Hand-over after visiting the national railway's bridge workshops.

They are about to tender for cells that cope steel beams with plasma. Each cell needs a six-axis robot arm that hangs from a travelling carriage and takes the torch round a beam: above, both sides and below. With the cell builders who will bid, we expect to make 150 arms a year.

**Work**
- Payload is 8 kg, torch and mount included. Reach is 1.7 m from the vertical turning axis to the wrist.
- It turns at least 300° about its mount. Main axes reach 150°/s and hand axes 330°/s.
- It returns to a point within ±0.2 mm.
- It runs two shifts a day at up to 45 °C, in metal dust and spray. The arm is IP54, the wrist IP67.

**Fits**
- The carriage offers a flat seat of 310 x 280 mm, with four holes for M16 on 170 x 140 mm and a 100 mm cable opening in the middle.
- The hanging mass is at most 300 kg.
- Supply is 200 V three-phase, 4.8 kW.
- The torch is a liquid-cooled 260 A machine torch with a 50.8 mm sleeve. Its leads come in a conduit 80 mm across. Its three gas valves, at 6 bar, must ride on the arm.
- The tender asks for a tool flange to ISO 9409-1-50-4-M6, so that any bidder's torch mount fits.

**When things go wrong**
- The arm holds its pose without power, and still knows its position after a four-week shutdown.
- A torch collision stops the arm.
- If control fails at full speed, each main axis is stopped mechanically before the arm strikes itself. Stop parts may be renewed afterwards.

We have our own machining, gear cutting, sheet-metal, welding and paint shops. Regular suppliers cover sand and die casting, forging, extrusion, moulding, rubber, springs, heat treatment and plating, and we buy drives and bearings from the trade.

The designer's answer:

**What the shoulder has to hold**

Stretched out, the arm reaches 160 + 650 + √(160² + 875²) = 1,700 mm from the turning axis to the wrist, which is 1.54 m from the shoulder axis. Even with its centre at the wrist, the payload alone asks 8 x 9.81 x 1.54 = 121 N m there. Most of the load is the arm itself. I estimate about 650 N m at the shoulder (J2) and 254 N m at the elbow (J3), to be tested. With two shifts a day, these must stay under the drives' rated torque, not their peak.

**Getting from a small seat to a wide base**

A base that holds the J1 reducer, 250 mm across, gets a 340 mm square foot. That doesn't fit the 310 x 280 seat, and bolted straight on it would leave the cell's cables no way out. So a welded column comes between: hollow section 250 x 220 x 8, a top plate of 276 x 246 and a 340 mm foot plate. The power, encoder and earth cables come down its middle and leave by a 100 mm port in its side. J2's peak of 1,950 N m alone, over the 140 mm between bolt rows, pulls 1,950 / (2 x 0.14) = 7 kN on each of two M16 bolts, of some 90 that each can take. A run-away into J2's backward buffer pulls 55 x 0.18 / 0.28 = 35 kN.

**Motor leads inside, plasma leads outside**

Twelve motor and encoder leads must cross J1. A coaxial J1 motor would fill the reducer's middle and push them outside, to be wound round the turret. I use a hollow cycloidal reducer and set the motor 85.5 mm off centre, so a 38 mm cable way stays open. A gear pair joins the two, and it sits ahead of the reducer. There its 0.12 mm of play is worth 0.12 / 66 / 35.75 x 1,700 = 0.09 mm at full reach; behind the reducer it would be 3 mm.

The plasma leads could go inside too. But the electrode lead (16 mm) and the coolant return (9 mm) don't fit side by side through J4's 22 mm cable tube, and the pilot arc's lead would lie against the encoder leads. They run outside in the conduit, with a loop for each main axis. The ring on the fork has an 84 mm bore, so the conduit slides through it and J4 and J5 can draw slack.

**An elbow that folds right over**

To work from below and then from above, J3 travels from -180° to +85°. A parallel link driven from the shoulder would take the elbow motor's weight off the arm, but it meets its dead centre within 180°. J3's motor and reducer therefore sit in the elbow, and the upper arm stands to one side, so that the elbow passes it.

The upper arm is a hollow A356 casting with 7 mm walls. At 400 mm from J2 it is 106 x 80 mm, with a section modulus of about 62,000 mm³; even J2's whole peak gives 1,950,000 / 62,000 = 31 MPa, against some 60 for A356-T6 in fatigue. The weakest place is the open harness mouth at the hub, so the side walls there are 14 mm. Its own stress, also under the backward buffer's 55 kN, is still to be worked out before release. In iron with the same walls the arm would weigh about 18 kg more. At some 0.3 m from J2 that adds 53 N m and takes the shoulder past its rating. Base and turret are iron: no motor lifts them.

**What each drive gives**

Rated torque is motor torque times ratio, less losses.

- **J1:** 5.7 N m x 121 gives 570 N m. It lifts nothing. Its 1,700 N m peak brings the stretched arm to speed in an estimated 0.2 s.
- **J2:** 5.7 x 141 gives 680, against about 650.
- **J3:** 2.4 x 141 gives 285, against 254.
- **J4:** 0.64 x 79 gives 38.
- **J5:** 0.48 x 100 gives 33, against an estimated 32.2. The size 17 reducer itself is rated at about 24 N m at 2,000 rpm; its life must be worked out, and a larger one fitted if that is too short.
- **J6:** 0.32 x 50 gives 12, which holds 8 kg at 12 / (8 x 9.81) = 0.15 m off its axis.

The estimates count the torch set on top of the full 8 kg, which leaves something for harness and conduit. The reducers' own main bearings carry the links, helped at J5 by a ball bearing on the far side. J1 to J3 are cycloidal; J4 to J6 are strain-wave units, which are lighter. Each motor has a spring-applied brake; J2's holds 8 x 141 = 1,128 N m.

**A hand without bevel gears**

J6 could be driven from the forearm through bevels on the J5 axis. That puts another mesh, with its play, in the wettest joint. Instead the 100 W motor sits in the hand, 60 mm off J5. J5's motor lies 160 mm back, in the fork's root, and drives by a toothed belt, which keeps the fork's ends slim. J6's leads pass through a hollow journal. A sealing ring runs on it in front of the bearing, because water that got past would reach a 200 V motor.

**When control fails**

J1 has a 20 mm C45 pin in a polyurethane sleeve. J1's peak pushes 1,700 / 0.19 = 8.9 kN on a 28.5 mm lever, or 323 MPa at its skin, which may just begin to yield there but doesn't fold it. In a run-away the pin bends, takes about 340 J and is renewed. That is too little for a fully stretched arm at top speed, which carries over 400 J. Two more such pins serve J3. Before release J1 itself needs a thicker one, sized for the stretched arm's energy plus the drive's push, with its boss and the turret's dog worked out for the harder blow.

J2's backward buffer is 80 x 80 mm and stands 180 mm from the axis. At about 2.5 kN/mm it takes the estimated 366 J of a full-speed run-away, and the drive's push, in some 22 mm. The forward buffer is only 36 x 24. It holds the drive's peak, but takes about 110 J before it is half crushed. Before release it must give way to a second 80 x 80 one, with a taller, stronger cable box behind it and a wider pad on the arm. Its length and width take some 25° off J2's forward travel, so the reach round the beam must be checked again, as must its room beside the conduit at the base. None of these changes to J1 and J2 is in the model yet: it still has the 20 mm pin and the 36 x 24 buffer.

A bought breakaway unit behind the torch opens the stop circuit in a collision.

**Made 150 times a year**

This volume suits patterns and sand, not dies. Base, turret, arm links, hood and hollow covers are sand cast, with draft and 2 to 3 mm of stock on machined faces. Both reducer seats of the upper arm are cut in one clamping, which keeps J2 and J3 parallel. Gears are hobbed from 16MnCr5, hardened and ground in the bore. Journal, tubes and pins are turned. Plates, lids and flat covers are laser-cut, the valve box and its cradle also bent. The torch bracket, but for its turned adapter, and the J6 housing are milled from 6061. Drives, bearings, seals, buffers, clamps and torch are bought.

**Building and servicing**

The arm is built upright: base and J1 unit, turret, J2 drive, upper arm, then the elbow complete from the bench, forearm, fork and wrist. Harness and covers follow. It is then turned over and bolted to the column, and the valve box, torch and conduit go on. Notches on each pair of links set zero. Grease for J1 to J4 goes in and out from outside. The encoder battery sits on its own cover, and a spare plug takes the fresh pack before the old one comes off.

**Against the brief**

- **Payload 8 kg:** to be tested. On estimated loads J2's motor has about 4% in hand and J5's about 2%. Servo motors are usually rated at 40 °C; at 45 °C that may be gone, and both then need larger ones.
- **Reach 1.7 m:** met. **Turn:** met, 340°.
- **All sides of a beam:** to be tested in the cell. Conduit and valve box narrow J3, J4 and J5 in some poses, and the controller must keep the links apart there.
- **Speed:** geared for 170°/s and 370°/s. J5's motor needs 5,500 rpm at 330°/s, so this is to be tested.
- **±0.2 mm, 45 °C, two-shift life, IP54, IP67:** to be tested, the last by immersing a wrist.
- **Carriage seat, torch sleeve, conduit, tool flange:** met: M16 on 170 x 140 mm round a 100 mm opening, 50.9 mm bore, 80 mm clamps, four M6 on a 50 mm circle. The valves ride on the elbow; gas flow at 6 bar is to be tested.
- **Mass:** met, 257 kg estimated of 300 allowed. **Supply:** to be tested; the motors add up to 4.8 kW before losses, but don't all work fully at once.
- **Holding without power:** met; the brakes hold 1,128 N m at J2, 536 at J3 and 48 at J5, each well over its load. **Four weeks off:** met; 5.2 Ah at under 1 mA lasts over 5,200 h.
- **Torch collision:** to be tested.
- **Run-away:** J2's backward buffer takes the blow on estimates, but the arm's harness mouth must still be shown to bear it. J3 isn't shown: its energy and its pins' bend must be worked out. J1 is missed at full speed with the arm stretched, and J2 forward at full speed. J3 forward has under 4° between its limit and the turret, and the forearm may still graze it; to be tested, and if it does, stop and limit must move back. After any such stop, castings and reducers need inspection.

design.py (build123d, millimetres) builds the pieces and their assembly, and ends with product, the parts list, where each made piece names the folder of its shop programs. Its other words: bodies: what moves as one, the first standing still; joins: how the copies of a body hold; joints: a tree, each at 0 in the pose drawn; couples: gears, screws, belts and cables; cables: drawn only; order: each copy with the way it comes from, and how far; show: about six seconds of the product at work; stands: false if it is held, hung or bolted down; mounted: what a wall, door or bench holds; yearly: how many are made in a year; spec: the ratings, loads, sizes and flows of such a product; drives: what moves each axis; tools: tool points with their payload. Part 1 of 5:

FILE: design.py
"""Six-axis arm of 8 kg payload and 1.7 m reach, hung from a column, with a plasma torch.

Each link is drawn in its own frame as if the robot stood upright: X forward, Y to the motor side, Z away from the foot.
A casting is drawn as poured, with its stock, and then machined.
"""
import math
from collections import namedtuple
from functools import cache

from build123d import *


# ---------------------------------------------------------------- axes
MOUNT_HEIGHT = 1618.8  # foot above the lowest point, the bend of the conduit
SHOULDER_OUT, SHOULDER_UP = 160, 410
UPPER_ARM = 650
ELBOW_OFFSET, FOREARM = 160, 875
WRIST_OFFSET, WRIST = 60, 132
TORCH_ANGLE = 45
POSE = {"J1": 0, "J2": -54, "J3": 16.5, "J4": 0, "J5": -7.5, "J6": 0}  # from the home pose
TRAVEL = {"J1": (-170, 170), "J2": (-90, 155), "J3": (-180, 85), "J4": (-270, 270), "J5": (-190, 50), "J6": (-400, 400)}

# ---------------------------------------------------------------- shop standards
STOCK = 3  # on cast faces that are machined
DRAFT = 1.5
LEAD = 0.6  # lead-in of seats
PLAY = 0.06  # off a spigot's diameter
TIGHT = 0.025  # off a bore that grips a bearing or a dowel
TIGHT_IN_STEEL = 0.015  # off the hole that grips a dowel in a reducer's output
TAP_FIT = 0.005  # off the hole of the breakaway unit's dowel, which a light press seats
SNUG = 0.014  # on a ground seat that grips a bearing
SLIDE = 0.03  # play of a bearing's ring that floats, and of a pin that comes out
END_PLAY = 0.3  # beside a bearing that only carries radial load
PITCH = {3: 0.5, 4: 0.7, 5: 0.8, 6: 1, 8: 1.25, 10: 1.5, 12: 1.75, 16: 2}
CLEAR = {3: 3.4, 4: 4.5, 5: 5.5, 6: 6.6, 8: 9, 10: 11, 16: 18}
HEAD = {3: 5.5, 4: 7, 5: 8.5, 6: 10, 8: 13, 10: 16, 16: 24}  # ISO 4762
BUTTON = {4: (7.6, 2.2), 5: (9.5, 2.75), 6: (10.5, 3.3)}  # ISO 7380
KEY = {3: 2.5, 4: 3, 5: 4, 6: 5, 8: 6, 10: 8, 16: 14}
WASHER = {8: (8.4, 16, 1.6), 10: (10.5, 20, 2)}  # ISO 7089, 300 HV
DOWEL, SMALL_DOWEL, FOOT_DOWEL = (6, 16), (4, 12), (10, 24)  # ISO 2338
DOWEL_SLOT = 8  # for a dowel that stands far from its pilot
CORD, GROOVE_WIDE, GROOVE_DEEP = 2, 3, 1.5  # O-rings and their grooves
NOTCH_WIDE, NOTCH_IN, NOTCH_DEEP = 3, 3, 4  # each axis is zeroed by a pair of notches: J2 at -90, the others at 0
GREASE_PLUG, GREASE_WAY = (10, 12), 8.5
FOAM, FOAM_GAP = 3, 2  # gaskets of the covers that come off for service
CORNERS = (45, 135, 225, 315)
PAIRS = (30, 60, 120, 150, 210, 240, 300, 330)

# ---------------------------------------------------------------- bought drives
Servo = namedtuple("Servo", "square pcd screw spigot shaft reach seat key flange body brake encoder rotor stack tip_screw")
SERVO_1800 = Servo(110, 130, 8, 95, 19, 45, 20, 6, 12, 110, 30, 25, 64, 80, 6)
SERVO_750 = Servo(80, 90, 5, 70, 16, 35, 18, 5, 8, 85, 32, 22, 46, 58, 5)
SERVO_200 = Servo(60, 70, 4, 50, 11, 30, 12, 4, 7, 62, 30, 20, 32, 40, 4)
SERVO_150 = Servo(40, 46, 3, 30, 8, 25, 21, 3, 5, 56, 21, 15, 22, 44, 3)
SERVO_100 = SERVO_150._replace(body=46, stack=34)
# A reducer's z runs from the seat of its case toward its output face. Its bolt circles are even rings, except J4's
Reducer = namedtuple("Reducer", "outer flange spigot back nose front pcd screw count output face output_pcd output_screw output_count bore ratio dowel_pcd dowel_angle")
RV_J1 = Reducer(250, 26, 210, 16, 208, 40, 232, 10, 12, 186, 48, 162, 10, 8, 60, 36.75, 162, 0)
RV_J2 = Reducer(190, 30, 160, 22, 156, 46, 174, 8, 12, 140, 52, 116, 10, 12, 32, 141, 116, 15)
RV_J3 = Reducer(159, 26, 130, 18, 132, 42, 146, 6, 12, 118, 47, 98, 8, 9, 28, 141, 98, 20)
WAVE_J4 = Reducer(132, 18, 0, 0, 0, 18, 120, 5, 8, 131, 45, 122, 6, 8, 44, 50, 116, 90)
WAVE_J5 = Reducer(79, 10, 62, 23, 0, 10, 71, 4, 6, 50, 26, 27, 5, 6, 20, 100, 40, 30)
WAVE_J6 = Reducer(79, 10, 0, 0, 62, 24, 71, 4, 6, 50, 28, 42, 4, 4, 20, 50, 40, 180)
FACE_RINGS = {"J1": 145, "J2": 96, "J3": 83, "J4": 70, "J6": 27}  # mean diameters of the O-rings that shut the gear rooms
Gear = namedtuple("Gear", "module teeth width")
J1_PINION, J1_GEAR = Gear(1.5, 26, 20.5), Gear(1.5, 88, 16)
J4_PINION, J4_GEAR = Gear(1, 35, 12.5), Gear(1, 55, 12)
BACKLASH = 0.06  # off each wheel's teeth
PULLEY_TEETH, PULLEY_R, BELT_WIDTH, BELT_THICK, BELT_SPAN = 20, 15.5, 10, 1.2, 160  # T5 x 420

# ---------------------------------------------------------------- column and base
COLUMN_X, COLUMN_Y, COLUMN_WALL, COLUMN_R, COLUMN_LENGTH = 250, 220, 8, 16, 266
COLUMN_PLATE, COLUMN_STOCK = 19.5, 20  # ground flat after welding
CEILING_X, CEILING_Y, CEILING_HOLES, CEILING_PORT = 276, 246, (170, 140), 100
COLUMN_PORT, COLUMN_PORT_Z = 100, -130
DATA_PLATE, DATA_PLATE_Z, DATA_HOLES = (100, 90, 1), -140, (88, 78)
FOOT, FOOT_BOLTS, FOOT_THICK, FOOT_R, FOOT_RELIEF, FOOT_LAND_R = 340, 300, 22, 16, (180, 5), 165
FOOT_DOWEL_AT, FOOT_SLOT = (150, 115), 14  # the second dowel stands in a slot
BASE_R, BASE_WALL, BASE_TOP, RIM_R, RIM_THICK = 174, 18, 116, 182, 10
LUGS, LUG_R, LUG_WIDTH, LUG_THICK, LID_PCD = 12, 193, 32, 17, 366
LID_THICK, LID_BORE = 4, 270
WEB_Z, J1_SEAT, BASE_RIB, BASE_RIB_ANGLES = 58, 78, 14, (0, 60, 120, 210, 240, 300)
J1_BOTTOM, J1_BACK_SEAL, SEAL_COLLAR, J1_INLET_Z = 46, (185, 210, 13), (126, 44), 61  # the carrier's back; shaft, bore, width; radius, face
PLUG_BOX_X, PLUG_BOX_Y, PLUG_BOX_Z, PLUG_BOX_WALL, PLUG_PLATE = -245, 230, 100, 13, 4
Socket = namedtuple("Socket", "y rear shell flange holes screw")
POWER_SOCKET, ENCODER_SOCKET = Socket(68, 61, 63.5, 69.9, 55.6, 4), Socket(-10, 41.3, 44.4, 50.8, 39.7, 3)  # MIL-C-5015 shell sizes 40 and 28
EARTH_Z = 30
BOARD, BOARD_CORNER, BOARD_Y, BOARD_HOLES, BOARD_STAND = (64, 60, 1.6), 3, -67, (56, 52), 8
BOARD_PLUGS = [(20, 15), (20, -12)]  # from the battery, to the encoders
BATTERY, BATTERY_HOLES = (32, 52, 18), 62
HATCH_AT, HATCH, HATCH_WINDOW, HATCH_HOLES = (-190, -117, 60), (104, 62, 4), (78, 46), 90  # the battery's cover
STOP_R, STOP_FLOOR, STOP_D, STOP_SUNK, STOP_HEAD, STOP_SLEEVE = 190, 101, 20, 36, (25, 3), (30, 32)
STOP_BOSS, STOP_ROOM, STOP_SCREW_Z = 44, 64, 76
# A cable tube's pilot is wider than the reducer's input shaft: until the tube goes in, an anvil reaches that shaft's back through the pilot's seat.
J1_TUBE = (42, 38, 141, 86, 4, 74, 62)  # outside, bore, length, flange, its thickness, bolt circle, pilot
TUBE_PILOT_LONG, TUBE_PILOT_LEAD = 8, (1, 1.5)  # the lead-in for its O-ring, deep and long
J1_TUBE_SEAL = (J1_TUBE[0], 52, 4)  # shaft, bore, width

# ---------------------------------------------------------------- turret
DECK_R, DECK_Z0, DECK_Z1, DECK_POCKET = 162, 122, 185, (104, 152, 174)
DECK_SOLID = -10  # the deck is solid from here forward, under the neck
EAR_X, EAR_Y, EAR_Z = 107, 158, (138, 148)
DOG_REACH, DOG_TIP, DOG_ROOT, DOG_Z = 198, (16, 24), 48, (126, 138)  # the tip, long and wide
DECK_HOLE_Z, J1_OUTLET_Z = 143, 151
J1_FACE = J1_SEAT + RV_J1.face
J1_CENTRES = J1_GEAR.module * (J1_GEAR.teeth + J1_PINION.teeth) / 2
J1_PAD, J1_GEAR_Z, J1_GEAR_PCD, J1_BEARING = 190, 145, 84, (60, 78, 10, 166)  # 6812 and its height
J1_GEAR_BORE, J1_SEAL_Z = J1_BEARING[0] + 0.04, 177  # the gear passes over the bearing's seat
DRUM = [(-75, 115), (-20, 113), (40, 110), (85, 106), (108, 102), (118, 97)]  # y, radius
DRUM_WALL, NECK_BACK = 12, 36
J2_RIM, J2_SEAT, J2_WEB, J2_MOTOR_Y, J2_CAP_Y, J2_MOUTH = -73, -55, -23, -9, 126, 154
BLOCK_X, BLOCK_Y, BLOCK_Z, BLOCK_WALL = (30, 130), -185, (176, 248), 10
BUFFER, BUFFER_AT, BUFFER_PAD, BUFFER_MEETS = (36, 24), (132, -125, 224), 42, 157  # the arm meets it at this J2
BACK_BUFFER, BACK_BUFFER_AT, BACK_BUFFER_MEETS = (80, 80), (-20, -143, 236), -92  # the arm's back meets it at this J2
BACK_BUFFER_STUD, POST_WEB = (12, 25), 56  # a web ties its post to the cable box
MARK_PAD, MARK_LAND, MARK_HOLE = (277, -60, 1, 384, 424), (276, -61), (-45, 392)  # on the drum's front: x, y from, y to, z from, z to
CROWN_PAD, CROWN_BOSS, NECK_BOSS = (30, 34, 24, 122), (24, -28, 119), (172, 302, 16, 7)  # wide, long, y, radius; diameter, y, radius; x, z, diameter, high
HOSE_D, BUSH_HOLE, BUSH_LONG = 34, 42, 14
HOOD_X, HOOD_Y, HOOD_HIGH, HOOD_R, HOOD_WALL, HOOD_FLANGE = (-152, 22), 68, 205, 21, 5, 8
HARNESS_WINDOW = (56, 56, 234)  # wide, high, middle
SILL = 189  # under the hood's spout, whose slot is open to the rim
NECK_FACE = Plane((40.6, 0, HARNESS_WINDOW[2]), x_dir=(0.035, 1, 0), z_dir=(1, -0.035, -0.041))  # the back of the neck
SPOUT_WALL, GASKET_WIDE, GASKET_THICK, GASKET_GAP = 8, 11, 10, 7  # foam, squeezed by 30%
Cap = namedtuple("Cap", "flange_r flange r high edge wall pcd screw")
SHOULDER_CAP = Cap(92, 8, 79, 37, 12, 5, 172, 5)
ELBOW_CAP = Cap(67, 8, 53, 50, 12, 4.5, 121, 4)

# ---------------------------------------------------------------- upper arm
# z, y from, y to, x from, x to, corner
BEAM = [(15, -214, -104, -93, 93, 14), (100, -224, -110, -84, 84, 16), (170, -224, -116, -69, 69, 16), (270, -217, -120, -58, 58, 16),
        (400, -199, -119, -53, 53, 16), (500, -181, -113, -55, 55, 16), (575, -166, -106, -66, 66, 16), (640, -152, -104, -77, 77, 16)]
BEAM_WALL = 7
MOUTH_WALL = 14  # the side walls where the open mouth joins the hub; they taper to the beam's wall inside
HUB_RIM, HUB_STEP, HUB_FLOOR, HUB_FACE, HUB_R, HUB_SKIRT_R, HUB_RECESS = -76, -98, -123, -139, 106, 115, 152
EYE_RIM, EYE_STEP, EYE_FLOOR, EYE_FACE, EYE_R, EYE_SKIRT_R, EYE_RECESS = -72, -109, -133, -157, 81, 88, 124
MOUTH = (22, 118)  # the harness mouth starts at the hub's face and at the outer wall
ARM_CLAMP_AT, ARM_PLUG_AT, ARM_SCREW_AT = (0, -219, 282), (82, -160, 100), (0, -223, 137)
CENTRE_BOSS = (34, 8)  # round the grease plugs of hub and eye
HOLDING_BORE = (13, 5)  # sinks the screws that hold the arm while both its seats are cut
STRIKE_Y, STRIKE_LONG, DRAIN_AT = (-144, -115), 38, (0, -108, 540)  # the pad that meets the J2 buffer, and the beam's drain
BACK_STRIKE_Y, BACK_STRIKE_LONG, BACK_STRIKE_ROOT = (-200, -110), 80, (-218, -108, 126, 300)  # meets the back buffer; its root: y from, y to, z from, z to
# Each end of J3 has a pin like J1's, in a shorter sleeve. It holds the drive's peak; in a run-away at speed it bends, and is renewed.
J3_STOP_AT, J3_STOPS_MEET = (73, -114, 490), (85.5, -182)  # one on each side of the beam; the elbow's dog meets them at these J3
J3_STOP_SLEEVE, J3_STOP_SCREW_Y = (28, 20), -143
J3_STOP_ROOM = (24, 8)  # at its seat's mouth, so that the pin gives before the castings do
J3_STOP_BOSS, J3_STOP_FLANK = 48, 20  # across, and the slope of the flank that backs it
J3_STOP_SUNK = STOP_SUNK + STOP_SLEEVE[1] - J3_STOP_SLEEVE[1]

# ---------------------------------------------------------------- elbow
J3_SEAT, J3_WEB, J3_MOTOR_Y, J3_CAP_Y, J3_MOUTH = -70, -42, -30, 68, 108
ELBOW_DRUM = [(83, 0), (81, -73), (76, 30), (68, 64)]  # radius, y
J3_WALL = 11  # of the drum, which feeds the motor's web from the cap's rim
# z, x from, x to, y from, y to, corner
ELBOW_NECK = [(-32, -20, 55, -64, 62, 10), (-10, -30, 84, -65, 63, 10), (12, -30, 121, -66, 65, 10), (32, -25, 146, -66, 66, 10),
              (62, -5, 168, -66, 66, 10), (90, 20, 183, -62, 62, 10), (125, 30, 186, -52, 52, 10)]
GEARBOX_BACK, COLLAR_X, COLLAR_R, ELBOW_WALL = 10, 199, 75, 7
GEARBOX_INNER_R = 38  # its thick corners feed the cradle's bosses
# x, z from, z to, y from, y to, corner
GEARBOX = [(7, 85, 235, -88, 73, 16), (70, 85, 235, -88, 73, 18), (130, 85, 235, -88, 73, 32), (165, 86, 234, -85, 73, 52), (186, 88, 232, -73, 72, 66)]
J4_MOTOR_X, J4_WEB, J4_GEAR_X, J4_SEAT = 116, 132, 134, 156
J4_CENTRES = J4_GEAR.module * (J4_GEAR.teeth + J4_PINION.teeth) / 2
J4_GEAR_BORE, J4_PILOT = 40, (70, 4)
J4_TUBE = (26, 22, 100, 66, 3, 56, 46)
J4_TUBE_SEAL = (J4_TUBE[0], 34, 4)
BACK_COVER_LONG, BACK_COVER_FLANGE, BACK_COVER_WALL = 95, 7, 4.5
ELBOW_CLAMP_AT, ELBOW_CLAMP_TURN = (102, 78, 64), 42
NIPPLE_X, NECK_HOLES = 142, [(139, -42, 28), (165, -42, 62)]
J3_RIB, J3_OUTLET_Y = (89, 24), -47  # radius and width
J3_DOG_Y, J3_DOG_ROOT, J3_DOG_WIDE = (-103, -89), -45, 28  # the lug beside the hose, whose milled ends meet the J3 stops
CRADLE_Z, CRADLE_THICK, STRAP, STRAP_HIGH, STRAP_HOLE = 238, 4, 26, 166, 14
CRADLE_SPAN = 95  # its bosses stand on the gearbox's thick corners
BOX_AT, BOX_X, BOX_Y, BOX_HIGH, BOX_THICK = (-35, 15, 0), 260, 230, 170, 1.5  # cradle and box are drawn about BOX_AT
BOX_RIM, BOX_LID, BOX_SCREWS_IN, SEAM = (13, 3), 2, 8, 0.1  # rim wide and thick
VALVES = (120, 56, 64, 136)  # long, wide, high, screws apart

# ---------------------------------------------------------------- forearm and wrist
TUBE_X0, TUBE_FLANGE, TUBE_X1, TUBE_R = J4_SEAT + WAVE_J4.face, 14, 618, 74
TUBE_SKIN = [(70, 217), (64, 250), (58, 305), (54.5, 390), (53.5, 470), (54.5, 545), (58, 574), (66, 592)]  # radius, x
TUBE_BORE, SCALLOP_FLOOR, SCALLOP_RIB, SCALLOP_END = 47, 53, 21, 320
FORK_FLANGE_R, FORK_FLANGE, FORK_SPIGOT, FORK_PCD = 61, 12, (84, 4), 108
FORK_BLOCK_Y, FORK_HALF, FORK_BLOCK_END, FORK_WALL = 44, 50, 770, 7
PRONG_Y0, PRONG_Y1, PRONG_X, PRONG_R, PRONG_HALF = 30, 47, 668, 56, 51
COVER_HIGH, COVER_WALL, COVER_EDGE, COVER_LUG = 24, 4, 11, 8
J5_MOTOR_X, J5_MOTOR_Y, J5_SEAT, J5_PLATE, J5_WINDOW = FOREARM - BELT_SPAN, -40, -37, (68, 70, 4), 48
J5_BEARING, JOURNAL = (40, 52, 7), (43, 28, 62, 4, 52)  # 6808; pilot, bore, flange, its thickness, bolt circle
J5_SEAL, J5_SEAL_LEAD = (42, 52, 4), (0.5, 1)  # shaft, bore, width; the journal's lead-in for its lip, deep and long
FORK_CLAMP_AT = (672, -14, 53)
WRIST_PLUG, WRIST_PLUG_X, WRIST_PLUG_HOLES = (30, 34, 18), 780, 46
COIL_R, COIL_TURNS, COIL_Y = (42, 19), 1.5, (58, 63.5)  # the J6 leads lie in a flat coil round the journal
WRIST_R, WRIST_Y, WRIST_BOX, WRIST_WALL, WRIST_BACK = 50, 28, 56, 5, 11
J5_BEARING_Y, J6_WAY_Y = WRIST_Y - J5_SEAL[2] - 1, (0, 14)  # the bearing's face behind its seal; the way for the J6 leads
J6_MOTOR_Z, J6_SEAT, J6_HOUSING_END, J6_HOUSING, J6_FLANGE, J6_EARS = -86, -94, -120, 88, 8, 35
J6_PILOT = (64, 56, 2)  # outside, bore, high
J6_DOWEL_AT, WRIST_RIB = (22, 38), (20, 7, 44)  # the dowel is; ribs' y, thickness, length
TOOL_FLANGE = (63, 10, 31.5, 50)  # ISO 9409-1-50-4-M6: outside, thickness, register, bolt circle

# ---------------------------------------------------------------- torch; X forward, -Z along the torch, from the middle of the adapter
BREAKAWAY = (83, 48, 70)  # across, long, bolt circle
ADAPTER = (86, 12)
CHEEK_Y, CHEEK_THICK, ARM_THICK, LAP_PLAY = -7, 20, 30, 0.5  # the cheek is let into the arm
CHEEK_FOOT, FOOT_SCREWS, FOOT_PINS = 30, 22, (9, -21)  # half of the edge that stands on the adapter
CHEEK = [(34, -74, 14), (134, -74, 12), (134, -48, 8), (94, -12, 10)]
CHEEK_SCREWS, CHEEK_GRIP, CHEEK_DOWELS = [(68, -58), (96, -34)], 13.5, [(120, -58), (80, -42)]
TORCH_X, CLAMP_HIGH = 243, 62
TORCH_ARM = [(52, -70, 4), (130, -70, 12), (152, -92, 12), (152, -116, 4), (166, -130, 2), (TORCH_X - CLAMP_HIGH, -130), (TORCH_X - CLAMP_HIGH, 44),
             (158, 44, 4), (150, 10, 12), (94, -18, 6), (52, -48, 4)]
HOLDER, HOLDER_Z, HOLDER_CORNER, HOLDER_SLIT = 88, (-130, -54), 20, 4
SLEEVE_D, SLEEVE_PLAY, SLEEVE_COLLAR, TORCH_TIP = 50.8, 0.1, (58, 3), -326
CONDUIT_D, CONDUIT_PITCH, CONDUIT_RIBS, CONDUIT_BEND, TORCH_RING_Z = 80, 8, 22, 90, 10
RING, RING_FOOT, RING_HOLES = (112, CONDUIT_D, 34), (64, 30, 8), 50  # conduit clamp: outside, bore, wide; foot long, wide, thick
GUIDE_BORE = 84  # the conduit slides in the ring on the fork
CONDUIT_LEADS = {"electrode": (16, 0, 0), "coolant return": (9, 0, 14), "pilot": (5, 13, 5), "valves": (20, -22, 0), "breakaway": (4, 24, 0)}  # diameter and place


# ---------------------------------------------------------------- features
WAYS = {"+X": Vector(1, 0, 0), "-X": Vector(-1, 0, 0), "+Y": Vector(0, 1, 0), "-Y": Vector(0, -1, 0), "+Z": Vector(0, 0, 1), "-Z": Vector(0, 0, -1)}
ORIGIN = (0, 0, 0)
Cut = namedtuple("Cut", "kind name way spots d depth shape option", defaults=(0, 0, None, 0))
machining = []  # the cuts of the pieces built so far, for their programs


def towards(way):
    return WAYS[way] if isinstance(way, str) else Vector(way).normalized()


def facing(way, at=ORIGIN):
    """The plane through a point that looks along way."""
    normal = towards(way)
    return Plane(at, x_dir=(0, 1, 0) if abs(normal.X) > 0.01 else (1, 0, 0), z_dir=normal)


def polar(r, angle):
    return r * math.cos(math.radians(angle)), r * math.sin(math.radians(angle))


def bolt_circle(way, at, pcd, angles, start=0):
    angles = [start + k * 360 / angles for k in range(angles)] if isinstance(angles, int) else angles
    return [facing(way, at).from_local_coords(polar(pcd / 2, a)) for a in angles]


def bolt_square(way, at, wide, high):
    return [facing(way, at).from_local_coords((i * wide / 2, j * high / 2)) for i in (1, -1) for j in (1, -1)]


def shifted(spots, way, by):
    return [Vector(p) + towards(way) * by for p in spots]


def outline(points):
    """A face through (u, v) corners; a third number rounds that corner."""
    corners, ends = [Vector(*p[:2]) for p in points], []
    for k, (point, corner) in enumerate(zip(points, corners)):
        if len(point) == 2 or not point[2]:
            ends.append((corner,))
            continue
        a, b = (corners[k - 1] - corner).normalized(), (corners[(k + 1) % len(corners)] - corner).normalized()
        half = math.radians(a.get_angle(b)) / 2
        leg, bulge = point[2] / math.tan(half), point[2] / math.sin(half) - point[2]
        ends.append((corner + a * leg, corner + (a + b).normalized() * bulge, corner + b * leg))
    edges = []
    for this, following in zip(ends, ends[1:] + ends[:1]):
        if len(this) == 3:
            edges.append(Edge.make_three_point_arc(*this))
        if (following[0] - this[-1]).length > 1e-6:
            edges.append(Edge.make_line(this[-1], following[0]))
    return Face(Wire(edges))


def oblong(u0, u1, v0, v1, r=0):
    return outline([(u0, v0, r), (u1, v0, r), (u1, v1, r), (u0, v1, r)])


def centred(wide, high, r=0):
    return oblong(-wide / 2, wide / 2, -high / 2, high / 2, r)


def disc(d, at=(0, 0)):
    return Face(Wire.make_circle(d / 2, Plane(at)))


def ring(bore, outside, low, high):
    return [(bore / 2, low), (outside / 2, low), (outside / 2, high), (bore / 2, high)]


def prism(plane, face, low, high):
    return Solid.extrude(plane.offset(low) * face, plane.z_dir * (high - low))


def rod(way, at, d, low, high):
    return Solid.make_cylinder(d / 2, high - low, facing(way, at).offset(low))


def turned(way, at, profile):
    """A solid of revolution about way from (radius, height) corners, or from a face."""
    plane = facing(way, at)
    section = Plane(plane.origin, x_dir=plane.x_dir, z_dir=-plane.y_dir) * (profile if isinstance(profile, Face) else outline(profile))
    return Solid.revolve(section, 360, Axis(plane.origin, plane.z_dir))


def remove(*solids):
    add(list(solids), mode=Mode.SUBTRACT)


def faced(name, way, at):
    """A flat face; nothing is left beyond it."""
    machining.append(Cut("face", name, towards(way), [Vector(at)]))
    remove(prism(facing(way, at), centred(2400, 2400), 0, 60))


def recess(name, way, floors, d, high, fit=False):
    """Round recesses from their floors outward; a fit has a lead-in at its mouth."""
    machining.append(Cut("recess", name, towards(way), [Vector(p) for p in floors], d, high, None, fit))
    mouth = [(d / 2, high - LEAD), (d / 2 + LEAD, high), (d / 2 + LEAD, high + 0.01), (0, high + 0.01)] if fit else [(d / 2, high), (0, high)]
    remove(*[turned(way, p, [(0, 0), (d / 2, 0), *mouth]) for p in floors])


def line_bored(name, way, mouth, d, deep):
    """A seat that is bored from the far side, through the seat that it lines up with; its lead-in is cut at its mouth."""
    machining.extend([Cut("recess", name, -towards(way), [Vector(mouth) + towards(way) * (STOCK + 1)], d, deep + STOCK + 1, None, "through"), Cut("lead-in", name, towards(way), [Vector(mouth)], d, deep)])
    remove(turned(way, mouth, [(0, -deep), (d / 2, -deep), (d / 2, -LEAD), (d / 2 + LEAD, 0), (d / 2 + LEAD, 0.01), (0, 0.01)]))


def pocket(name, plane, face, high, cutter, fit=False):
    """A milled pocket or pad, from its floor outward."""
    machining.append(Cut("pocket", name, plane.z_dir, [plane.origin], cutter, high, plane * face, fit))
    remove(prism(plane, face, 0, high))


def profiled(name, plane, face, thick, cutter):
    """The outline of a piece that is milled from a block, from its underside up."""
    machining.append(Cut("outline", name, plane.z_dir, [plane.origin], cutter, thick, plane * face))
    extrude(plane * face, thick, dir=plane.z_dir)


def drilled(name, way, mouths, d, deep, reamed=False):
    machining.append(Cut("ream" if reamed else "drill", name, towards(way), [Vector(p) for p in mouths], d, deep))
    remove(*[rod(way, p, d, -deep - 0.5, STOCK + 2) for p in mouths])


def tapped(name, way, mouths, m, deep, through=False):
    machining.append(Cut("tap", name, towards(way), [Vector(p) for p in mouths], m, deep, None, through))
    core, end = (m - PITCH[m]) / 2, -deep - 2 * PITCH[m]
    section = [(0, end), (m / 2, end)] if through else [(0, end), (core, end), (core, -deep), (m / 2, -deep)]
    remove(*[turned(way, p, [*section, (m / 2, 1), (0, 1)]) for p in mouths])


def lead_in(name, way, mouth, d):
    """The chamfer at the far mouth of a bore."""
    machining.append(Cut("lead-in", name, towards(way), [Vector(mouth)], d, 10))
    remove(turned(way, mouth, [(0, -LEAD), (d / 2, -LEAD), (d / 2 + LEAD, 0), (d / 2 + LEAD, 0.01), (0, 0.01)]))


def dowelled(way, mouths, dowel, pressed):
    """Blind reamed holes: a dowel is pressed to the floor of one piece, and slides into the other."""
    d, deep = (dowel[0] - TIGHT, dowel[1] / 2) if pressed else (dowel[0] + TIGHT, dowel[1] / 2 + 1)
    machining.append(Cut("ream", "dowel", towards(way), [Vector(p) for p in mouths], d, deep - 1))
    core = dowel[0] / 2 - 0.1
    remove(*[turned(way, p, [(0, -deep - 1), (core, -deep - 1), (core, -deep), (d / 2, -deep), (d / 2, 0.5), (0, 0.5)]) for p in mouths])


def dowel_slot(way, mouth, pilot, dowel, long, cutter):
    """A blind slot that points at the pilot: its dowel sets the angle alone, whatever the distance between the two."""
    wide, deep = dowel[0] + TIGHT, dowel[1] / 2 + 1
    floor = Plane(mouth - towards(way) * deep, x_dir=pilot - mouth, z_dir=towards(way))
    pocket("dowel's slot", floor, centred(long, wide, wide / 2 - 0.001), deep, cutter, fit=True)


def grooved(name, way, centre, mean):
    """The groove of an O-ring in a face."""
    machining.append(Cut("groove", name, towards(way), [Vector(centre)], mean, GROOVE_DEEP))
    remove(turned(way, centre, ring(mean - GROOVE_WIDE, mean + GROOVE_WIDE, -GROOVE_DEEP, 0.01)))


def zero_notch(way, edge, outward):
    """A notch in the edge of a face that looks along way."""
    plane, r = Plane(Vector(edge) - towards(way) * NOTCH_DEEP, x_dir=towards(outward), z_dir=towards(way)), NOTCH_WIDE / 2
    pocket("zero notch", plane, oblong(-NOTCH_IN, NOTCH_IN + r, -r, r, r - 0.001), NOTCH_DEEP + 1, NOTCH_WIDE)


def grease_port(way, mouth, deep):
    tapped("grease plug", way, [mouth], GREASE_PLUG[0], GREASE_PLUG[1] + 3)
    drilled("grease way", way, [mouth], GREASE_WAY, deep)


def holes(way, mouths, d, deep):
    """Plain holes of bought and laser-cut pieces."""
    remove(*[rod(way, p, d, -deep, 0) for p in mouths])


def evened(rows, count):
    """Rows at even steps of their first number, on curves that never overshoot the given ones."""
    steps = [b[0] - a[0] for a, b in zip(rows, rows[1:])]
    rates = [[(v - u) / h for u, v in zip(a, b)] for a, b, h in zip(rows, rows[1:], steps)]
    slopes = [rates[0], *([2 * p * q / (p + q) if p * q > 0 else 0 for p, q in zip(a, b)] for a, b in zip(rates, rates[1:])), rates[-1]]
    out = []
    for i in range(count):
        s = rows[0][0] + sum(steps) * i / (count - 1)
        k = min(sum(r[0] <= s for r in rows), len(steps)) - 1
        t, h = (s - rows[k][0]) / steps[k], steps[k]
        out.append([(1 + 2 * t) * (1 - t) ** 2 * a + t * (1 - t) ** 2 * h * p + t * t * (3 - 2 * t) * b + t * t * (t - 1) * h * q
                    for a, b, p, q in zip(rows[k], rows[k + 1], slopes[k], slopes[k + 1])])
    return out


def flowing(axes, rows, wall=0, count=12, draft=DRAFT):
    """A cast body through rows (s, u from, u to, v from, v to, corner) along the named axes; it parts at v = 0, and its u sides have draft."""
    s_way, u_way, v_way = (WAYS["+" + a] for a in axes)
    lean, sections = math.tan(math.radians(draft)), []
    for s, u0, u1, v0, v1, r in evened(rows, count):
        u0, u1, v0, v1, r = u0 + wall, u1 - wall, v0 + wall, v1 - wall, max(r - wall, 4)
        face = outline([(u1, 0), (u1 - lean * v1, v1, r), (u0 + lean * v1, v1, r), (u0, 0), (u0 - lean * v0, v0, r), (u1 + lean * v0, v0, r)])
        sections.append((Plane(s_way * s, x_dir=u_way, z_dir=u_way.cross(v_way)) * face).outer_wire())
    return Solid.make_loft(sections)


def cup(plane, section, high, edge, inset=0):
    """A drafted body on a plane, with a rounded top edge. section(inset) gives its outline."""
    lean = math.tan(math.radians(DRAFT)) * high
    body = Solid.make_loft([(plane * section(inset)).outer_wire(), (plane.offset(high) * section(inset + lean)).outer_wire()], ruled=True)
    return body.fillet(edge, body.faces().sort_by(Axis(plane.origin, plane.z_dir))[-1].edges())


def gear_outline(gear):
    """Involute teeth of 20 degrees, one of them on +X."""
    pitch, pressure = gear.module * gear.teeth / 2, math.radians(20)
    base, tip, root = pitch * math.cos(pressure), pitch + gear.module, pitch - 1.25 * gear.module
    involute = lambda r: math.tan(a := math.acos(min(base / r, 1))) - a
    half = lambda r: math.degrees((math.pi * gear.module / 2 - BACKLASH) / (2 * pitch) + involute(pitch) - involute(r))
    radii, edges = [root + (tip - root) * k / 4 for k in range(5)], []
    for k in range(gear.teeth):
        a, b = k * 360 / gear.teeth, (k + 1) * 360 / gear.teeth
        rising, falling = [Vector(polar(r, a - half(r))) for r in radii], [Vector(polar(r, a + half(r))) for r in radii[::-1]]
        edges += [Edge.make_spline(rising), Edge.make_line(rising[-1], falling[0]), Edge.make_spline(falling), Edge.make_line(falling[-1], polar(root, b - half(root)))]
    return Face(Wire(edges))


# ---------------------------------------------------------------- hole patterns, each on the face that is tapped
J2_AXIS, J3_EYE, J4_AXIS, J5_AXIS, J6_AXIS = Vector(SHOULDER_OUT, 0, SHOULDER_UP), Vector(0, 0, UPPER_ARM), Vector(0, 0, ELBOW_OFFSET), Vector(FOREARM, 0, 0), Vector(WRIST_OFFSET, 0, 0)
X, Y, Z = WAYS["+X"], WAYS["+Y"], WAYS["+Z"]
FOOT_HOLES = bolt_square("+Z", ORIGIN, FOOT_BOLTS, FOOT_BOLTS)
FOOT_DOWEL_SPOTS = [Vector(FOOT_DOWEL_AT), -Vector(FOOT_DOWEL_AT[::-1])]
DATA_SPOTS = bolt_square("+X", (COLUMN_X / 2, 0, DATA_PLATE_Z), *DATA_HOLES)
LID_SPOTS = bolt_circle("+Z", Z * BASE_TOP, LID_PCD, LUGS, 180)[1:]
STOP_SPOT, STOP_SCREW_SPOT = Vector(-STOP_R, 0, STOP_FLOOR), Vector(-STOP_R - STOP_BOSS / 2, 0, STOP_SCREW_Z)
PLUG_FACE = Vector(PLUG_BOX_X, 0, PLUG_BOX_Z / 2)
PLUG_SPOTS = [PLUG_FACE + Vector(0, i * (PLUG_BOX_Y / 2 - 12), j * (PLUG_BOX_Z - PLUG_BOX_WALL) / 2) for i in (-1, 0, 1) for j in (-1, 1)]
SOCKET_SPOTS = {socket: bolt_square("+X", PLUG_FACE + Vector(-PLUG_PLATE, socket.y, 0), socket.holes, socket.holes) for socket in (POWER_SOCKET, ENCODER_SOCKET)}
BOARD_SPOTS = bolt_square("+X", PLUG_FACE + Y * BOARD_Y, *BOARD_HOLES)
HATCH_SPOTS, BATTERY_AT = [Vector(HATCH_AT) + X * i * HATCH_HOLES / 2 for i in (-1, 1)], Vector(HATCH_AT) - Y * FOAM_GAP
BATTERY_SPOTS = [BATTERY_AT + X * i * BATTERY_HOLES / 2 for i in (-1, 1)]
J1_CASE_SPOTS = bolt_circle("+Z", Z * J1_SEAT, RV_J1.pcd, RV_J1.count, 15)
J1_OUTPUT_SPOTS = bolt_circle("+Z", Z * J1_FACE, RV_J1.output_pcd, RV_J1.output_count, 22.5)
J1_TUBE_SPOTS = bolt_circle("+Z", Z * J1_BOTTOM, J1_TUBE[5], 3)
J1_GEAR_SPOTS = bolt_circle("+Z", Z * J1_GEAR_Z, J1_GEAR_PCD, 6)
EYE_BOLT_SPOTS = bolt_circle("+Z", Z * DECK_POCKET[2], 274, (98, 124, 236))  # the back buffer's thread takes the fourth
J1_MOTOR_AT = Vector(-J1_CENTRES, 0, J1_PAD)
J1_MOTOR_SPOTS = bolt_circle("+Z", J1_MOTOR_AT, SERVO_1800.pcd, CORNERS)
# Grease goes in at one end of each gear room and out at the other; all plugs are outside. These: link, way, mouth
GREASE_PORTS = {"J1 in": ("base", "-Y", Vector(0, -BASE_R - 1, J1_INLET_Z)), "J1 out": ("turret", "-Y", Vector(0, -DECK_R, J1_OUTLET_Z)),
                "J2 out": ("turret", "+Z", J2_AXIS + Vector(0, *CROWN_BOSS[1:])), "J3 out": ("elbow", "-X", Vector(-J3_RIB[0], J3_OUTLET_Y, 0))}
# Earth screws: link, way, seat
EARTH_SEATS = {"socket": ("base", "-X", Vector(-BASE_R, 0, EARTH_Z)), "outside": ("base", "+Y", Vector(0, BASE_R, EARTH_Z + 15)),
               "turret": ("turret", "+Z", Vector(BLOCK_X[0] + 28, BLOCK_Y + 20, BLOCK_Z[1] - 2)), "upper arm": ("upper arm", "-Y", Vector(30, HUB_FACE + 3, 83))}
HOOD_SPOTS = [Vector(x, j * (HOOD_Y + 8), J1_PAD) for x in (-108, -34) for j in (-1, 1)]
J2_CASE_SPOTS = bolt_circle("-Y", J2_AXIS + Y * J2_SEAT, RV_J2.pcd, RV_J2.count, 15)
J2_MOTOR_SPOTS = bolt_circle("+Y", J2_AXIS + Y * J2_MOTOR_Y, SERVO_1800.pcd, CORNERS)
J2_CAP_SPOTS = bolt_circle("+Y", J2_AXIS + Y * J2_CAP_Y, SHOULDER_CAP.pcd, CORNERS)
BLOCK_FACE = Vector(sum(BLOCK_X) / 2, BLOCK_Y, sum(BLOCK_Z) / 2)
BLOCK_SIZE = (BLOCK_X[1] - BLOCK_X[0], BLOCK_Z[1] - BLOCK_Z[0])
BLOCK_SPOTS = bolt_square("-Y", BLOCK_FACE, BLOCK_SIZE[0] - 16, BLOCK_SIZE[1] - 16)
J2_FACE, J3_FACE = J2_SEAT - RV_J2.face, J3_SEAT - RV_J3.face
HUB_SPOTS = bolt_circle("-Y", Y * J2_FACE, RV_J2.output_pcd, RV_J2.output_count)
EYE_SPOTS = bolt_circle("-Y", J3_EYE + Y * J3_FACE, RV_J3.output_pcd, RV_J3.output_count)
J3_STOP_SPOTS = {way: Vector(WAYS[way].X * J3_STOP_AT[0], *J3_STOP_AT[1:]) for way in ("+X", "-X")}
J3_CASE_SPOTS = bolt_circle("-Y", Y * J3_SEAT, RV_J3.pcd, RV_J3.count, 15)
J3_MOTOR_SPOTS = bolt_circle("+Y", Y * J3_MOTOR_Y, SERVO_750.pcd, CORNERS)
J3_CAP_SPOTS = bolt_circle("+Y", Y * J3_CAP_Y, ELBOW_CAP.pcd, CORNERS)
J4_CASE_ANGLES = (30, 60, 90, 120, 240, 270, 300, 330)
J4_CASE_SPOTS = bolt_circle("+X", J4_AXIS + X * J4_SEAT, WAVE_J4.pcd, J4_CASE_ANGLES)
J4_MOTOR_AT = Vector(J4_MOTOR_X, -J4_CENTRES, ELBOW_OFFSET)
J4_MOTOR_SPOTS = bolt_circle("+X", J4_MOTOR_AT, SERVO_200.pcd, CORNERS)
BACK_FACE = Vector(GEARBOX_BACK, sum(GEARBOX[0][3:5]) / 2, ELBOW_OFFSET)
BACK_SIZE = (GEARBOX[0][4] - GEARBOX[0][3], GEARBOX[0][2] - GEARBOX[0][1] - 4)
BACK_SPOTS = bolt_square("+X", BACK_FACE, BACK_SIZE[0] - 22, BACK_SIZE[1] - 21)
NIPPLE_SPOTS = {"-Y": Vector(NIPPLE_X, -86, ELBOW_OFFSET), "+Y": Vector(NIPPLE_X, 71, ELBOW_OFFSET)}
CRADLE_SPOTS = [Vector(x, BACK_FACE.Y + j * CRADLE_SPAN / 2, CRADLE_Z) for x in (32, 72) for j in (-1, 1)]
BOX_Z = (CRADLE_Z + CRADLE_THICK, CRADLE_Z + CRADLE_THICK + BOX_HIGH)
VALVE_SPOTS = [Vector(-15, j * VALVES[3] / 2, BOX_Z[0] + BOX_THICK) for j in (-1, 1)]
BOX_LID_SPOTS = [Vector(i * (BOX_X / 2 - BOX_SCREWS_IN), j * (BOX_Y / 2 - BOX_SCREWS_IN), BOX_Z[1]) for i in (-1, 0, 1) for j in (-1, 0, 1) if i or j]
STRAPS = [("+X", 0), ("-X", 0), ("+Y", -105), ("+Y", 105), ("-Y", 105)]  # the side of the box, and the place along it
STRAP_SPOTS = [(way, towards(way) * (BOX_X if "X" in way else BOX_Y) / 2 + (Y if "X" in way else X) * place + Z * (CRADLE_Z + STRAP_HIGH - STRAP_HOLE)) for way, place in STRAPS]
BOX_PORTS = [(Vector(x, BOX_Y / 2, CRADLE_Z + 45), d) for x, d in ((-44, 11), (-26, 11), (3, 26))]  # plasma gas, shield gas, supply
TUBE_SPOTS = bolt_circle("+X", X * TUBE_X0, WAVE_J4.output_pcd, PAIRS)
J4_TUBE_SPOTS = bolt_circle("+X", X * (TUBE_X0 + J4_PILOT[1]), J4_TUBE[5], 3)
FORK_SPOTS = bolt_circle("+X", X * TUBE_X1, FORK_PCD, (-17, 0, 17, 163, 180, 197))
J5_CASE_SPOTS = bolt_circle("-Y", J5_AXIS + Y * J5_SEAT, WAVE_J5.pcd, WAVE_J5.count, 30)
J5_FACE = J5_SEAT + WAVE_J5.face
J5_OUTPUT_SPOTS = bolt_circle("+Y", Y * J5_FACE, WAVE_J5.output_pcd, WAVE_J5.output_count)
J5_MOTOR_AT = Vector(J5_MOTOR_X, J5_MOTOR_Y, 0)
J5_MOTOR_SPOTS = bolt_circle("+Y", J5_MOTOR_AT, SERVO_150.pcd, CORNERS)
J5_PLATE_SPOTS = bolt_square("+Y", J5_MOTOR_AT, 44, 60)
JOURNAL_SPOTS = bolt_circle("+Y", J5_AXIS + Y * PRONG_Y1, JOURNAL[4], CORNERS)
WRIST_PLUG_SPOTS = [Vector(WRIST_PLUG_X, PRONG_Y1, k * WRIST_PLUG_HOLES / 2) for k in (-1, 1)]
COVER_HOLES = [(x, j * (PRONG_HALF - 6)) for x in (700, 825) for j in (-1, 1)]  # x, z
J6_CASE_SPOTS = bolt_circle("+Z", J6_AXIS + Z * J6_SEAT, WAVE_J6.pcd, WAVE_J6.count)
J6_MOTOR_SPOTS = bolt_circle("+Z", J6_AXIS + Z * J6_MOTOR_Z, SERVO_100.pcd, CORNERS)
J6_HOUSING_SPOTS = bolt_square("+Z", J6_AXIS + Z * J6_MOTOR_Z, 2 * J6_EARS, 2 * J6_EARS)
FLANGE_SPOTS = bolt_circle("+Z", Z * TOOL_FLANGE[1], WAVE_J6.output_pcd, WAVE_J6.output_count, 22.5)

TOOL_SPOTS, TOOL_DOWEL = bolt_circle("+Z", ORIGIN, TOOL_FLANGE[3], CORNERS), Vector(TOOL_FLANGE[3] / 2, 0, 0)
ADAPTER_SPOTS = bolt_circle("+Z", ORIGIN, BREAKAWAY[2], 4)
CHEEK_FOOT_SPOTS = [Vector(i * FOOT_SCREWS, CHEEK_Y - CHEEK_THICK / 2, -ADAPTER[1]) for i in (-1, 1)]
CHEEK_PIN_SPOTS = [Vector(i * FOOT_PINS[0], FOOT_PINS[1], -ADAPTER[1]) for i in (-1, 1)]
HOLDER_SPOTS = [Vector(TORCH_X - CLAMP_HIGH, j * 8, HOLDER_Z[0] + 24) for j in (-1, 1)]
HOLDER_PIN_SPOTS = [Vector(TORCH_X - CLAMP_HIGH, 0, z) for z in (HOLDER_Z[0] + 10, HOLDER_Z[1] - 12)]
PINCH_SPOTS = [Vector(TORCH_X + HOLDER_SLIT / 2, 34, z) for z in (HOLDER_Z[0] + 18, HOLDER_Z[1] - 18)]
# A dowel clocks each piece on its pilot
J1_DOWEL, J2_DOWEL, J3_DOWEL, J4_DOWEL, J5_DOWEL, J6_DOWEL = (bolt_circle(way, at, unit.dowel_pcd, [unit.dowel_angle]) for unit, way, at in (
    (RV_J1, "+Z", Z * J1_FACE), (RV_J2, "-Y", Y * J2_FACE), (RV_J3, "-Y", J3_EYE + Y * J3_FACE), (WAVE_J4, "+X", X * TUBE_X0), (WAVE_J5, "+Y", Y * J5_FACE), (WAVE_J6, "-Z", Z * TOOL_FLANGE[1])))
FORK_DOWEL, HOUSING_DOWEL = bolt_circle("+X", X * TUBE_X1, FORK_PCD - 4, [90]), [J6_AXIS + Vector(*J6_DOWEL_AT, J6_MOTOR_Z)]
ADAPTER_DOWEL = bolt_circle("+Z", ORIGIN, BREAKAWAY[2], [67.5])
# A conduit clamp stands on each of these planes; the conduit runs along the plane's X.
CLAMP_SEATS = {
    "base": Plane((-212, PLUG_BOX_Y / 2 + 2, 62), x_dir=Z, z_dir=Y),
    "turret": Plane((HOOD_X[0] - 1, 0, 310), x_dir=-Y, z_dir=-X),
    "upper arm": Plane(ARM_CLAMP_AT, x_dir=Z, z_dir=-Y),
    "elbow": Plane(ELBOW_CLAMP_AT, x_dir=X.rotate(Axis.Y, -ELBOW_CLAMP_TURN), z_dir=Y),
    "forearm": Plane(FORK_CLAMP_AT, x_dir=X, z_dir=Z),
    "tool": Plane((TORCH_X - CLAMP_HIGH, 0, TORCH_RING_Z), x_dir=-Z, z_dir=X),
}
CLAMP_SPOTS = {link: [seat.from_local_coords((i * RING_HOLES / 2, 0)) for i in (-1, 1)] for link, seat in CLAMP_SEATS.items()}
# The harness passes each of these walls in a rubber bush, whose flange lies on the plane.
BUSH_SEATS = {
    "base": facing((*polar(1, 165), 0), (*polar(BASE_R + 3, 165), 38)),
    "turret": facing("+Z", (96, -158, BLOCK_Z[1])),
    "upper arm": facing((0, -1, 0.18), (0, -182, 495)),
    "elbow": facing("-Y", (117, -66, 54)),
}


def bush_hole(link, deep, out=10, grow=0):
    return prism(BUSH_SEATS[link], disc(BUSH_HOLE + grow), -deep, out)


def clamp_pad(link, sunk):
    """The cast pad under a conduit clamp."""
    return prism(CLAMP_SEATS[link], centred(RING_FOOT[0] + 4, RING_FOOT[1] + 4, 6), -sunk, 2)


def clamp_seat(link, deep, through=False):
    seat = CLAMP_SEATS[link]
    pocket("conduit clamp's pad", seat, centred(RING_FOOT[0] + 14, RING_FOOT[1] + 14, 8), 8, 14)
    tapped("conduit clamp", seat.z_dir, CLAMP_SPOTS[link], 6, deep, through)


def earth_seat(name, through=False):
    """A bare spot face with its thread."""
    _, way, seat = EARTH_SEATS[name]
    recess("earth seat", way, [seat], 18, 4)
    tapped("earth", way, [seat], 6, 11, through)


# ---------------------------------------------------------------- base
def rim_outline():
    """The rim of the base with its lugs; the J1 stop stands in place of the rear one."""
    lug = outline([(RIM_R - 6, -LUG_WIDTH / 2 - 9), (LUG_R, 3 - LUG_WIDTH / 2), (LUG_R, LUG_WIDTH / 2 - 3), (RIM_R - 6, LUG_WIDTH / 2 + 9)])
    rim = disc(2 * RIM_R).rotate(Axis.Z, 5).fuse(*[lug.rotate(Axis.Z, k * 360 / LUGS) for k in range(LUGS) if 2 * k != LUGS]).face()
    return rim.fillet_2d(6, rim.vertices())


def stop_room():
    return oblong(-STOP_R - STOP_BOSS, -BASE_R, -STOP_ROOM / 2, STOP_ROOM / 2, 8)


@cache
def base_casting():
    inner, top = BASE_R - BASE_WALL, BASE_TOP + STOCK
    box = Plane.YZ.offset(PLUG_BOX_X - STOCK)
    with BuildPart() as casting:
        extrude(Plane.XY.offset(-STOCK) * centred(FOOT, FOOT, FOOT_R), FOOT_THICK + STOCK + 2)
        add(turned("+Z", ORIGIN, [(0, -STOCK), (BASE_R + 2, -STOCK), (BASE_R, top), (0, top)]))
        add(prism(Plane.XY, rim_outline(), BASE_TOP - RIM_THICK, top))
        add([prism(Plane.XY.rotated((0, 0, k * 360 / LUGS)), oblong(inner + 2, LUG_R - 1, -LUG_WIDTH / 2 + 4, LUG_WIDTH / 2 - 4, 4), BASE_TOP - LUG_THICK, BASE_TOP) for k in range(LUGS) if 2 * k != LUGS])
        extrude(box * oblong(-PLUG_BOX_Y / 2, PLUG_BOX_Y / 2, -STOCK, PLUG_BOX_Z), 130, dir=X)  # connector box
        add([clamp_pad("base", 6), prism(facing("-Y", HATCH_AT), centred(HATCH[0] + 2, HATCH[1] + 2, 6), -6, 2)])
        bore, (collar_r, collar_z) = RV_J1.spigot / 2 - STOCK, SEAL_COLLAR
        remove(turned("+Z", ORIGIN, [(0, -10), (inner, -10), (inner, WEB_Z, 8), (collar_r + 1, WEB_Z, 4), (collar_r, collar_z - 2), (bore, collar_z - 2), (bore, J1_SEAT + STOCK),
                                     (RV_J1.outer / 2 + 2, J1_SEAT + STOCK), (RV_J1.outer / 2 + 3, J1_SEAT - 3, 3), (inner, J1_SEAT - 3, 8), (inner, top + 10), (0, top + 10)]))
        add(rod("-Y", Z * J1_INLET_Z, 22, collar_r - 4, inner + 4))  # carries the grease way
        rib = outline([(RV_J1.outer / 2, WEB_Z + 1), (inner + 1, WEB_Z + 1), (inner + 1, 12), (inner - 8, 12)])
        add([prism(Plane.XZ.rotated((0, 0, a)), rib, -BASE_RIB / 2, BASE_RIB / 2) for a in BASE_RIB_ANGLES])
        room = oblong(-PLUG_BOX_Y / 2 + PLUG_BOX_WALL, PLUG_BOX_Y / 2 - PLUG_BOX_WALL, PLUG_BOX_WALL, PLUG_BOX_Z - PLUG_BOX_WALL, 6)
        remove(prism(box, room, -5, 115) - rod("+Z", ORIGIN, 2 * BASE_R + 6, -10, top), bush_hole("base", 31))
        remove(prism(facing("-Y", HATCH_AT), centred(*HATCH_WINDOW, 6), -PLUG_BOX_WALL - 3, 5))
        add(prism(Plane.XY, oblong(STOP_SCREW_SPOT.X, 6 - BASE_R, -STOP_BOSS / 2, STOP_BOSS / 2, 8), STOP_FLOOR - STOP_SUNK - 6, STOP_FLOOR + STOCK))
        wide, deep = FOOT_RELIEF
        remove(*[prism(Plane.XY.rotated((0, 0, a)), oblong(inner - 20, BASE_R + 10, -wide / 2, wide / 2) - disc(2 * FOOT_LAND_R), -10, deep) for a in (0, 90, 270)])
    return casting.part


@cache
def make_base():
    with BuildPart() as base:
        add(base_casting())
        faced("foot", "-Z", ORIGIN)
        drilled("foot bolts", "-Z", FOOT_HOLES, CLEAR[16], FOOT_THICK + 2)
        dowelled("-Z", FOOT_DOWEL_SPOTS[:1], FOOT_DOWEL, pressed=False)
        dowel_slot("-Z", FOOT_DOWEL_SPOTS[1], FOOT_DOWEL_SPOTS[0], FOOT_DOWEL, FOOT_SLOT, 5)
        faced("rim", "+Z", Z * BASE_TOP)
        zero_notch("+Z", (LUG_R, 0, BASE_TOP), "+X")
        recess("reducer seat", "+Z", [Z * J1_SEAT], RV_J1.outer + 12, 8)
        recess("reducer bore", "+Z", [Z * (SEAL_COLLAR[1] - 3)], RV_J1.spigot, J1_SEAT - SEAL_COLLAR[1] + 3, fit=True)
        recess("back seal's face", "-Z", [Z * SEAL_COLLAR[1]], RV_J1.spigot + 8, 3)
        lead_in("back seal", "-Z", Z * SEAL_COLLAR[1], RV_J1.spigot)
        recess("foot bolt seats", "+Z", shifted(FOOT_HOLES, "+Z", FOOT_THICK), 30, 4)
        tapped("reducer case", "+Z", J1_CASE_SPOTS, RV_J1.screw, J1_SEAT - SEAL_COLLAR[1] + 2, through=True)
        tapped("lid", "+Z", LID_SPOTS, 6, 10)
        pocket("room for the J1 stop", Plane.XY.offset(STOP_FLOOR), stop_room(), BASE_TOP - STOP_FLOOR + 1, 14)
        recess("J1 stop", "+Z", [STOP_SPOT - Z * STOP_SUNK], STOP_D, STOP_SUNK, fit=True)
        tapped("J1 stop's screw", "-X", [STOP_SCREW_SPOT], 8, (STOP_BOSS - STOP_D) / 2 + 2, through=True)
        faced("connector face", "-X", PLUG_FACE)
        tapped("connector plate", "-X", PLUG_SPOTS, 5, 10)
        earth_seat("socket")
        earth_seat("outside")
        pocket("battery cover's seat", facing("-Y", HATCH_AT), centred(HATCH[0] + 8, HATCH[1] + 6, 8), 4, 14)
        tapped("battery cover", "-Y", HATCH_SPOTS, 4, 9)
        grease_port(*GREASE_PORTS["J1 in"][1:], BASE_R - RV_J1.spigot / 2 + 2)
        clamp_seat("base", 10)
    return base.part


# ---------------------------------------------------------------- turret
def teardrop(y, r, inset=0):
    """Section of drum and neck: a circle about J2 and its tangents down to the deck."""
    r, centre, low = r - inset, Vector(SHOULDER_OUT, SHOULDER_UP), DECK_Z1 + (-8 if not inset else 1)
    feet = Vector(math.sqrt((DECK_R - 5) ** 2 - y ** 2 * 0.9) - inset * 1.2, low), Vector(NECK_BACK + inset + (y - DRUM[0][0]) * 0.03, low)
    touch = []
    for foot, side in zip(feet, (1, -1)):
        way = foot - centre
        touch.append(centre + Vector(polar(r, math.degrees(math.atan2(way.Y, way.X) + side * math.acos(r / way.length)))))
    edges = [Edge.make_line(feet[0], touch[0]), Edge.make_three_point_arc(touch[0], centre + Vector(0, r), touch[1]), Edge.make_line(touch[1], feet[1]), Edge.make_line(*feet[::-1])]
    return Plane.XZ.offset(-y) * Wire(edges)


def drum(inset=0, first=DRUM[0][0], last=DRUM[-1][0]):
    rows = evened(DRUM, 60)
    radius = lambda y: min(rows, key=lambda row: abs(row[0] - y))[1]
    return Solid.make_loft([teardrop(y, radius(y), inset) for y in (first + (last - first) * k / 8 for k in range(9))])


WINDOW_PLANE = facing("+X", Z * HARNESS_WINDOW[2])


def harness_slot(low, grow=0):
    """The outline of the harness window, drawn down to that height."""
    u, v, (_, _, middle) = HARNESS_WINDOW[0] / 2 + grow, HARNESS_WINDOW[1] / 2 + grow, HARNESS_WINDOW
    return outline([(-u, low - middle), (u, low - middle), (u, v, 12 + grow), (-u, v, 12 + grow)])


@cache
def turret_casting():
    low, (pocket_r0, pocket_r1, pocket_top) = DECK_Z0 - STOCK, DECK_POCKET
    side = Plane.XZ
    with BuildPart() as casting:
        add(drum())
        add(turned("+Y", J2_AXIS, [(0, DRUM[-1][0] - 6), (95, DRUM[-1][0] - 6), (SHOULDER_CAP.flange_r, J2_CAP_Y + STOCK), (0, J2_CAP_Y + STOCK)]))
        add(turned("+Z", ORIGIN, [(0, low), (DECK_R, low), (DECK_R, DECK_Z1, 10), (0, DECK_Z1)]))
        add(prism(Plane.XY, outline([(EAR_X, -EAR_Y, 6), (EAR_X, EAR_Y, 6), (20, EAR_Y - 6), (20, 6 - EAR_Y)]), *EAR_Z))  # ears
        dog = [(DECK_R - 10, DOG_ROOT / 2, 0), (DECK_R, DOG_ROOT / 2, 0), (DOG_REACH - DOG_TIP[0], DOG_TIP[1] / 2, 8), (DOG_REACH, DOG_TIP[1] / 2, 2)]
        add(prism(Plane.XY, outline([(x, -y, r) for x, y, r in dog] + dog[::-1]), *DOG_Z))  # meets the J1 stop 2 degrees beyond the range
        add(prism(Plane.XY, outline([(HOOD_X[0] - 2, -85, 45), (HOOD_X[1] + 1, -85, 10), (HOOD_X[1] + 1, 85, 10), (HOOD_X[0] - 2, 85, 45)]), DECK_Z1 - 12, J1_PAD + 2))
        add(prism(side, oblong(*BLOCK_X, *BLOCK_Z, 7), 60, -BLOCK_Y + STOCK))  # cable box
        add(prism(Plane.XY, centred(24, 84).moved(Pos(HOOD_X[1] + 10, 0)), DECK_Z1 - 4, SILL))
        add(prism(facing("+X", BUFFER_AT), centred(BUFFER_PAD, BUFFER_PAD, 3), -6, 2))
        post = Vector(BACK_BUFFER_AT)
        add([rod("+Z", post, BACK_BUFFER[0], BLOCK_Z[0] - post.Z, STOCK),
             prism(Plane.XY, oblong(post.X, BLOCK_X[0] + BLOCK_WALL, post.Y - POST_WEB / 2, post.Y + POST_WEB / 2), BLOCK_Z[0], post.Z - 4)])
        add([prism(Plane.YZ, oblong(y0, y1, *MARK_PAD[3:], 2), SHOULDER_OUT + 100, x) for x, y0, y1 in (MARK_PAD[:3], (MARK_LAND[0], DRUM[0][0], MARK_LAND[1]))])
        add(cup(facing("+Z", J2_AXIS + Vector(0, CROWN_PAD[2], CROWN_PAD[3] - 18)), lambda inset: centred(CROWN_PAD[0] - 2 * inset, CROWN_PAD[1] - 2 * inset, 4), 18, 1.5))
        add(cup(facing("+Z", GREASE_PORTS["J2 out"][2] - Z * 12), lambda inset: disc(CROWN_BOSS[0] - 2 * inset), 12, 3))
        add(cup(facing("+Y", (NECK_BOSS[0], DRUM[-1][0] - 4, NECK_BOSS[1])), lambda inset: disc(NECK_BOSS[2] - 2 * inset), NECK_BOSS[3] + 4, 5))
        neck_room = drum(DRUM_WALL, DRUM[0][0] + 11, DRUM[-1][0] - 10) - rod("+Y", J2_AXIS, 250, -90, J2_MOTOR_Y - 3)
        remove(neck_room)
        add(rod("+Y", J2_AXIS, J2_MOUTH - 2, J2_MOTOR_Y - 6, J2_MOTOR_Y + STOCK))
        remove(rod("+Y", J2_AXIS, J2_MOUTH, 90, 140))
        remove(turned("+Y", J2_AXIS, [(0, -90), (RV_J2.outer / 2 - STOCK, -90), (RV_J2.outer / 2 - STOCK, J2_SEAT - STOCK), (RV_J2.spigot / 2 - STOCK, J2_SEAT - STOCK),
                                      (RV_J2.spigot / 2 - STOCK, J2_WEB - STOCK), (44, J2_WEB - STOCK), (44, 0), (0, 0)]))
        remove(prism(side, oblong(BLOCK_X[0] + 18, BLOCK_X[1] - BLOCK_WALL, DECK_Z1 + 3, BLOCK_Z[1] - BLOCK_WALL, 14), 50, 200))
        remove(bush_hole("turret", 20))
        remove(prism(WINDOW_PLANE, centred(*HARNESS_WINDOW[:2], 12), HOOD_X[1], 70))
        pockets = turned("+Z", ORIGIN, [(pocket_r0, low - 5), (pocket_r1, low - 5), (pocket_r1, pocket_top, 8), (pocket_r0, pocket_top, 8)])
        remove(pockets.cut(*[prism(Plane.XY, solid, 100, 200) for solid in (oblong(-170, -60, -62, 62), oblong(DECK_SOLID, 170, -170, 170))]))
        remove(prism(facing("-Y", Z * J1_OUTLET_Z), centred(16, 18, 5), 50, 96))  # bay of the gear room, for the grease way
        remove(turned("+Z", ORIGIN, [(0, low - 5), (66, low - 5), (66, 162), (30, 162), (30, 174), (16, 174), (16, 200), (0, 200)]))
    return casting.part
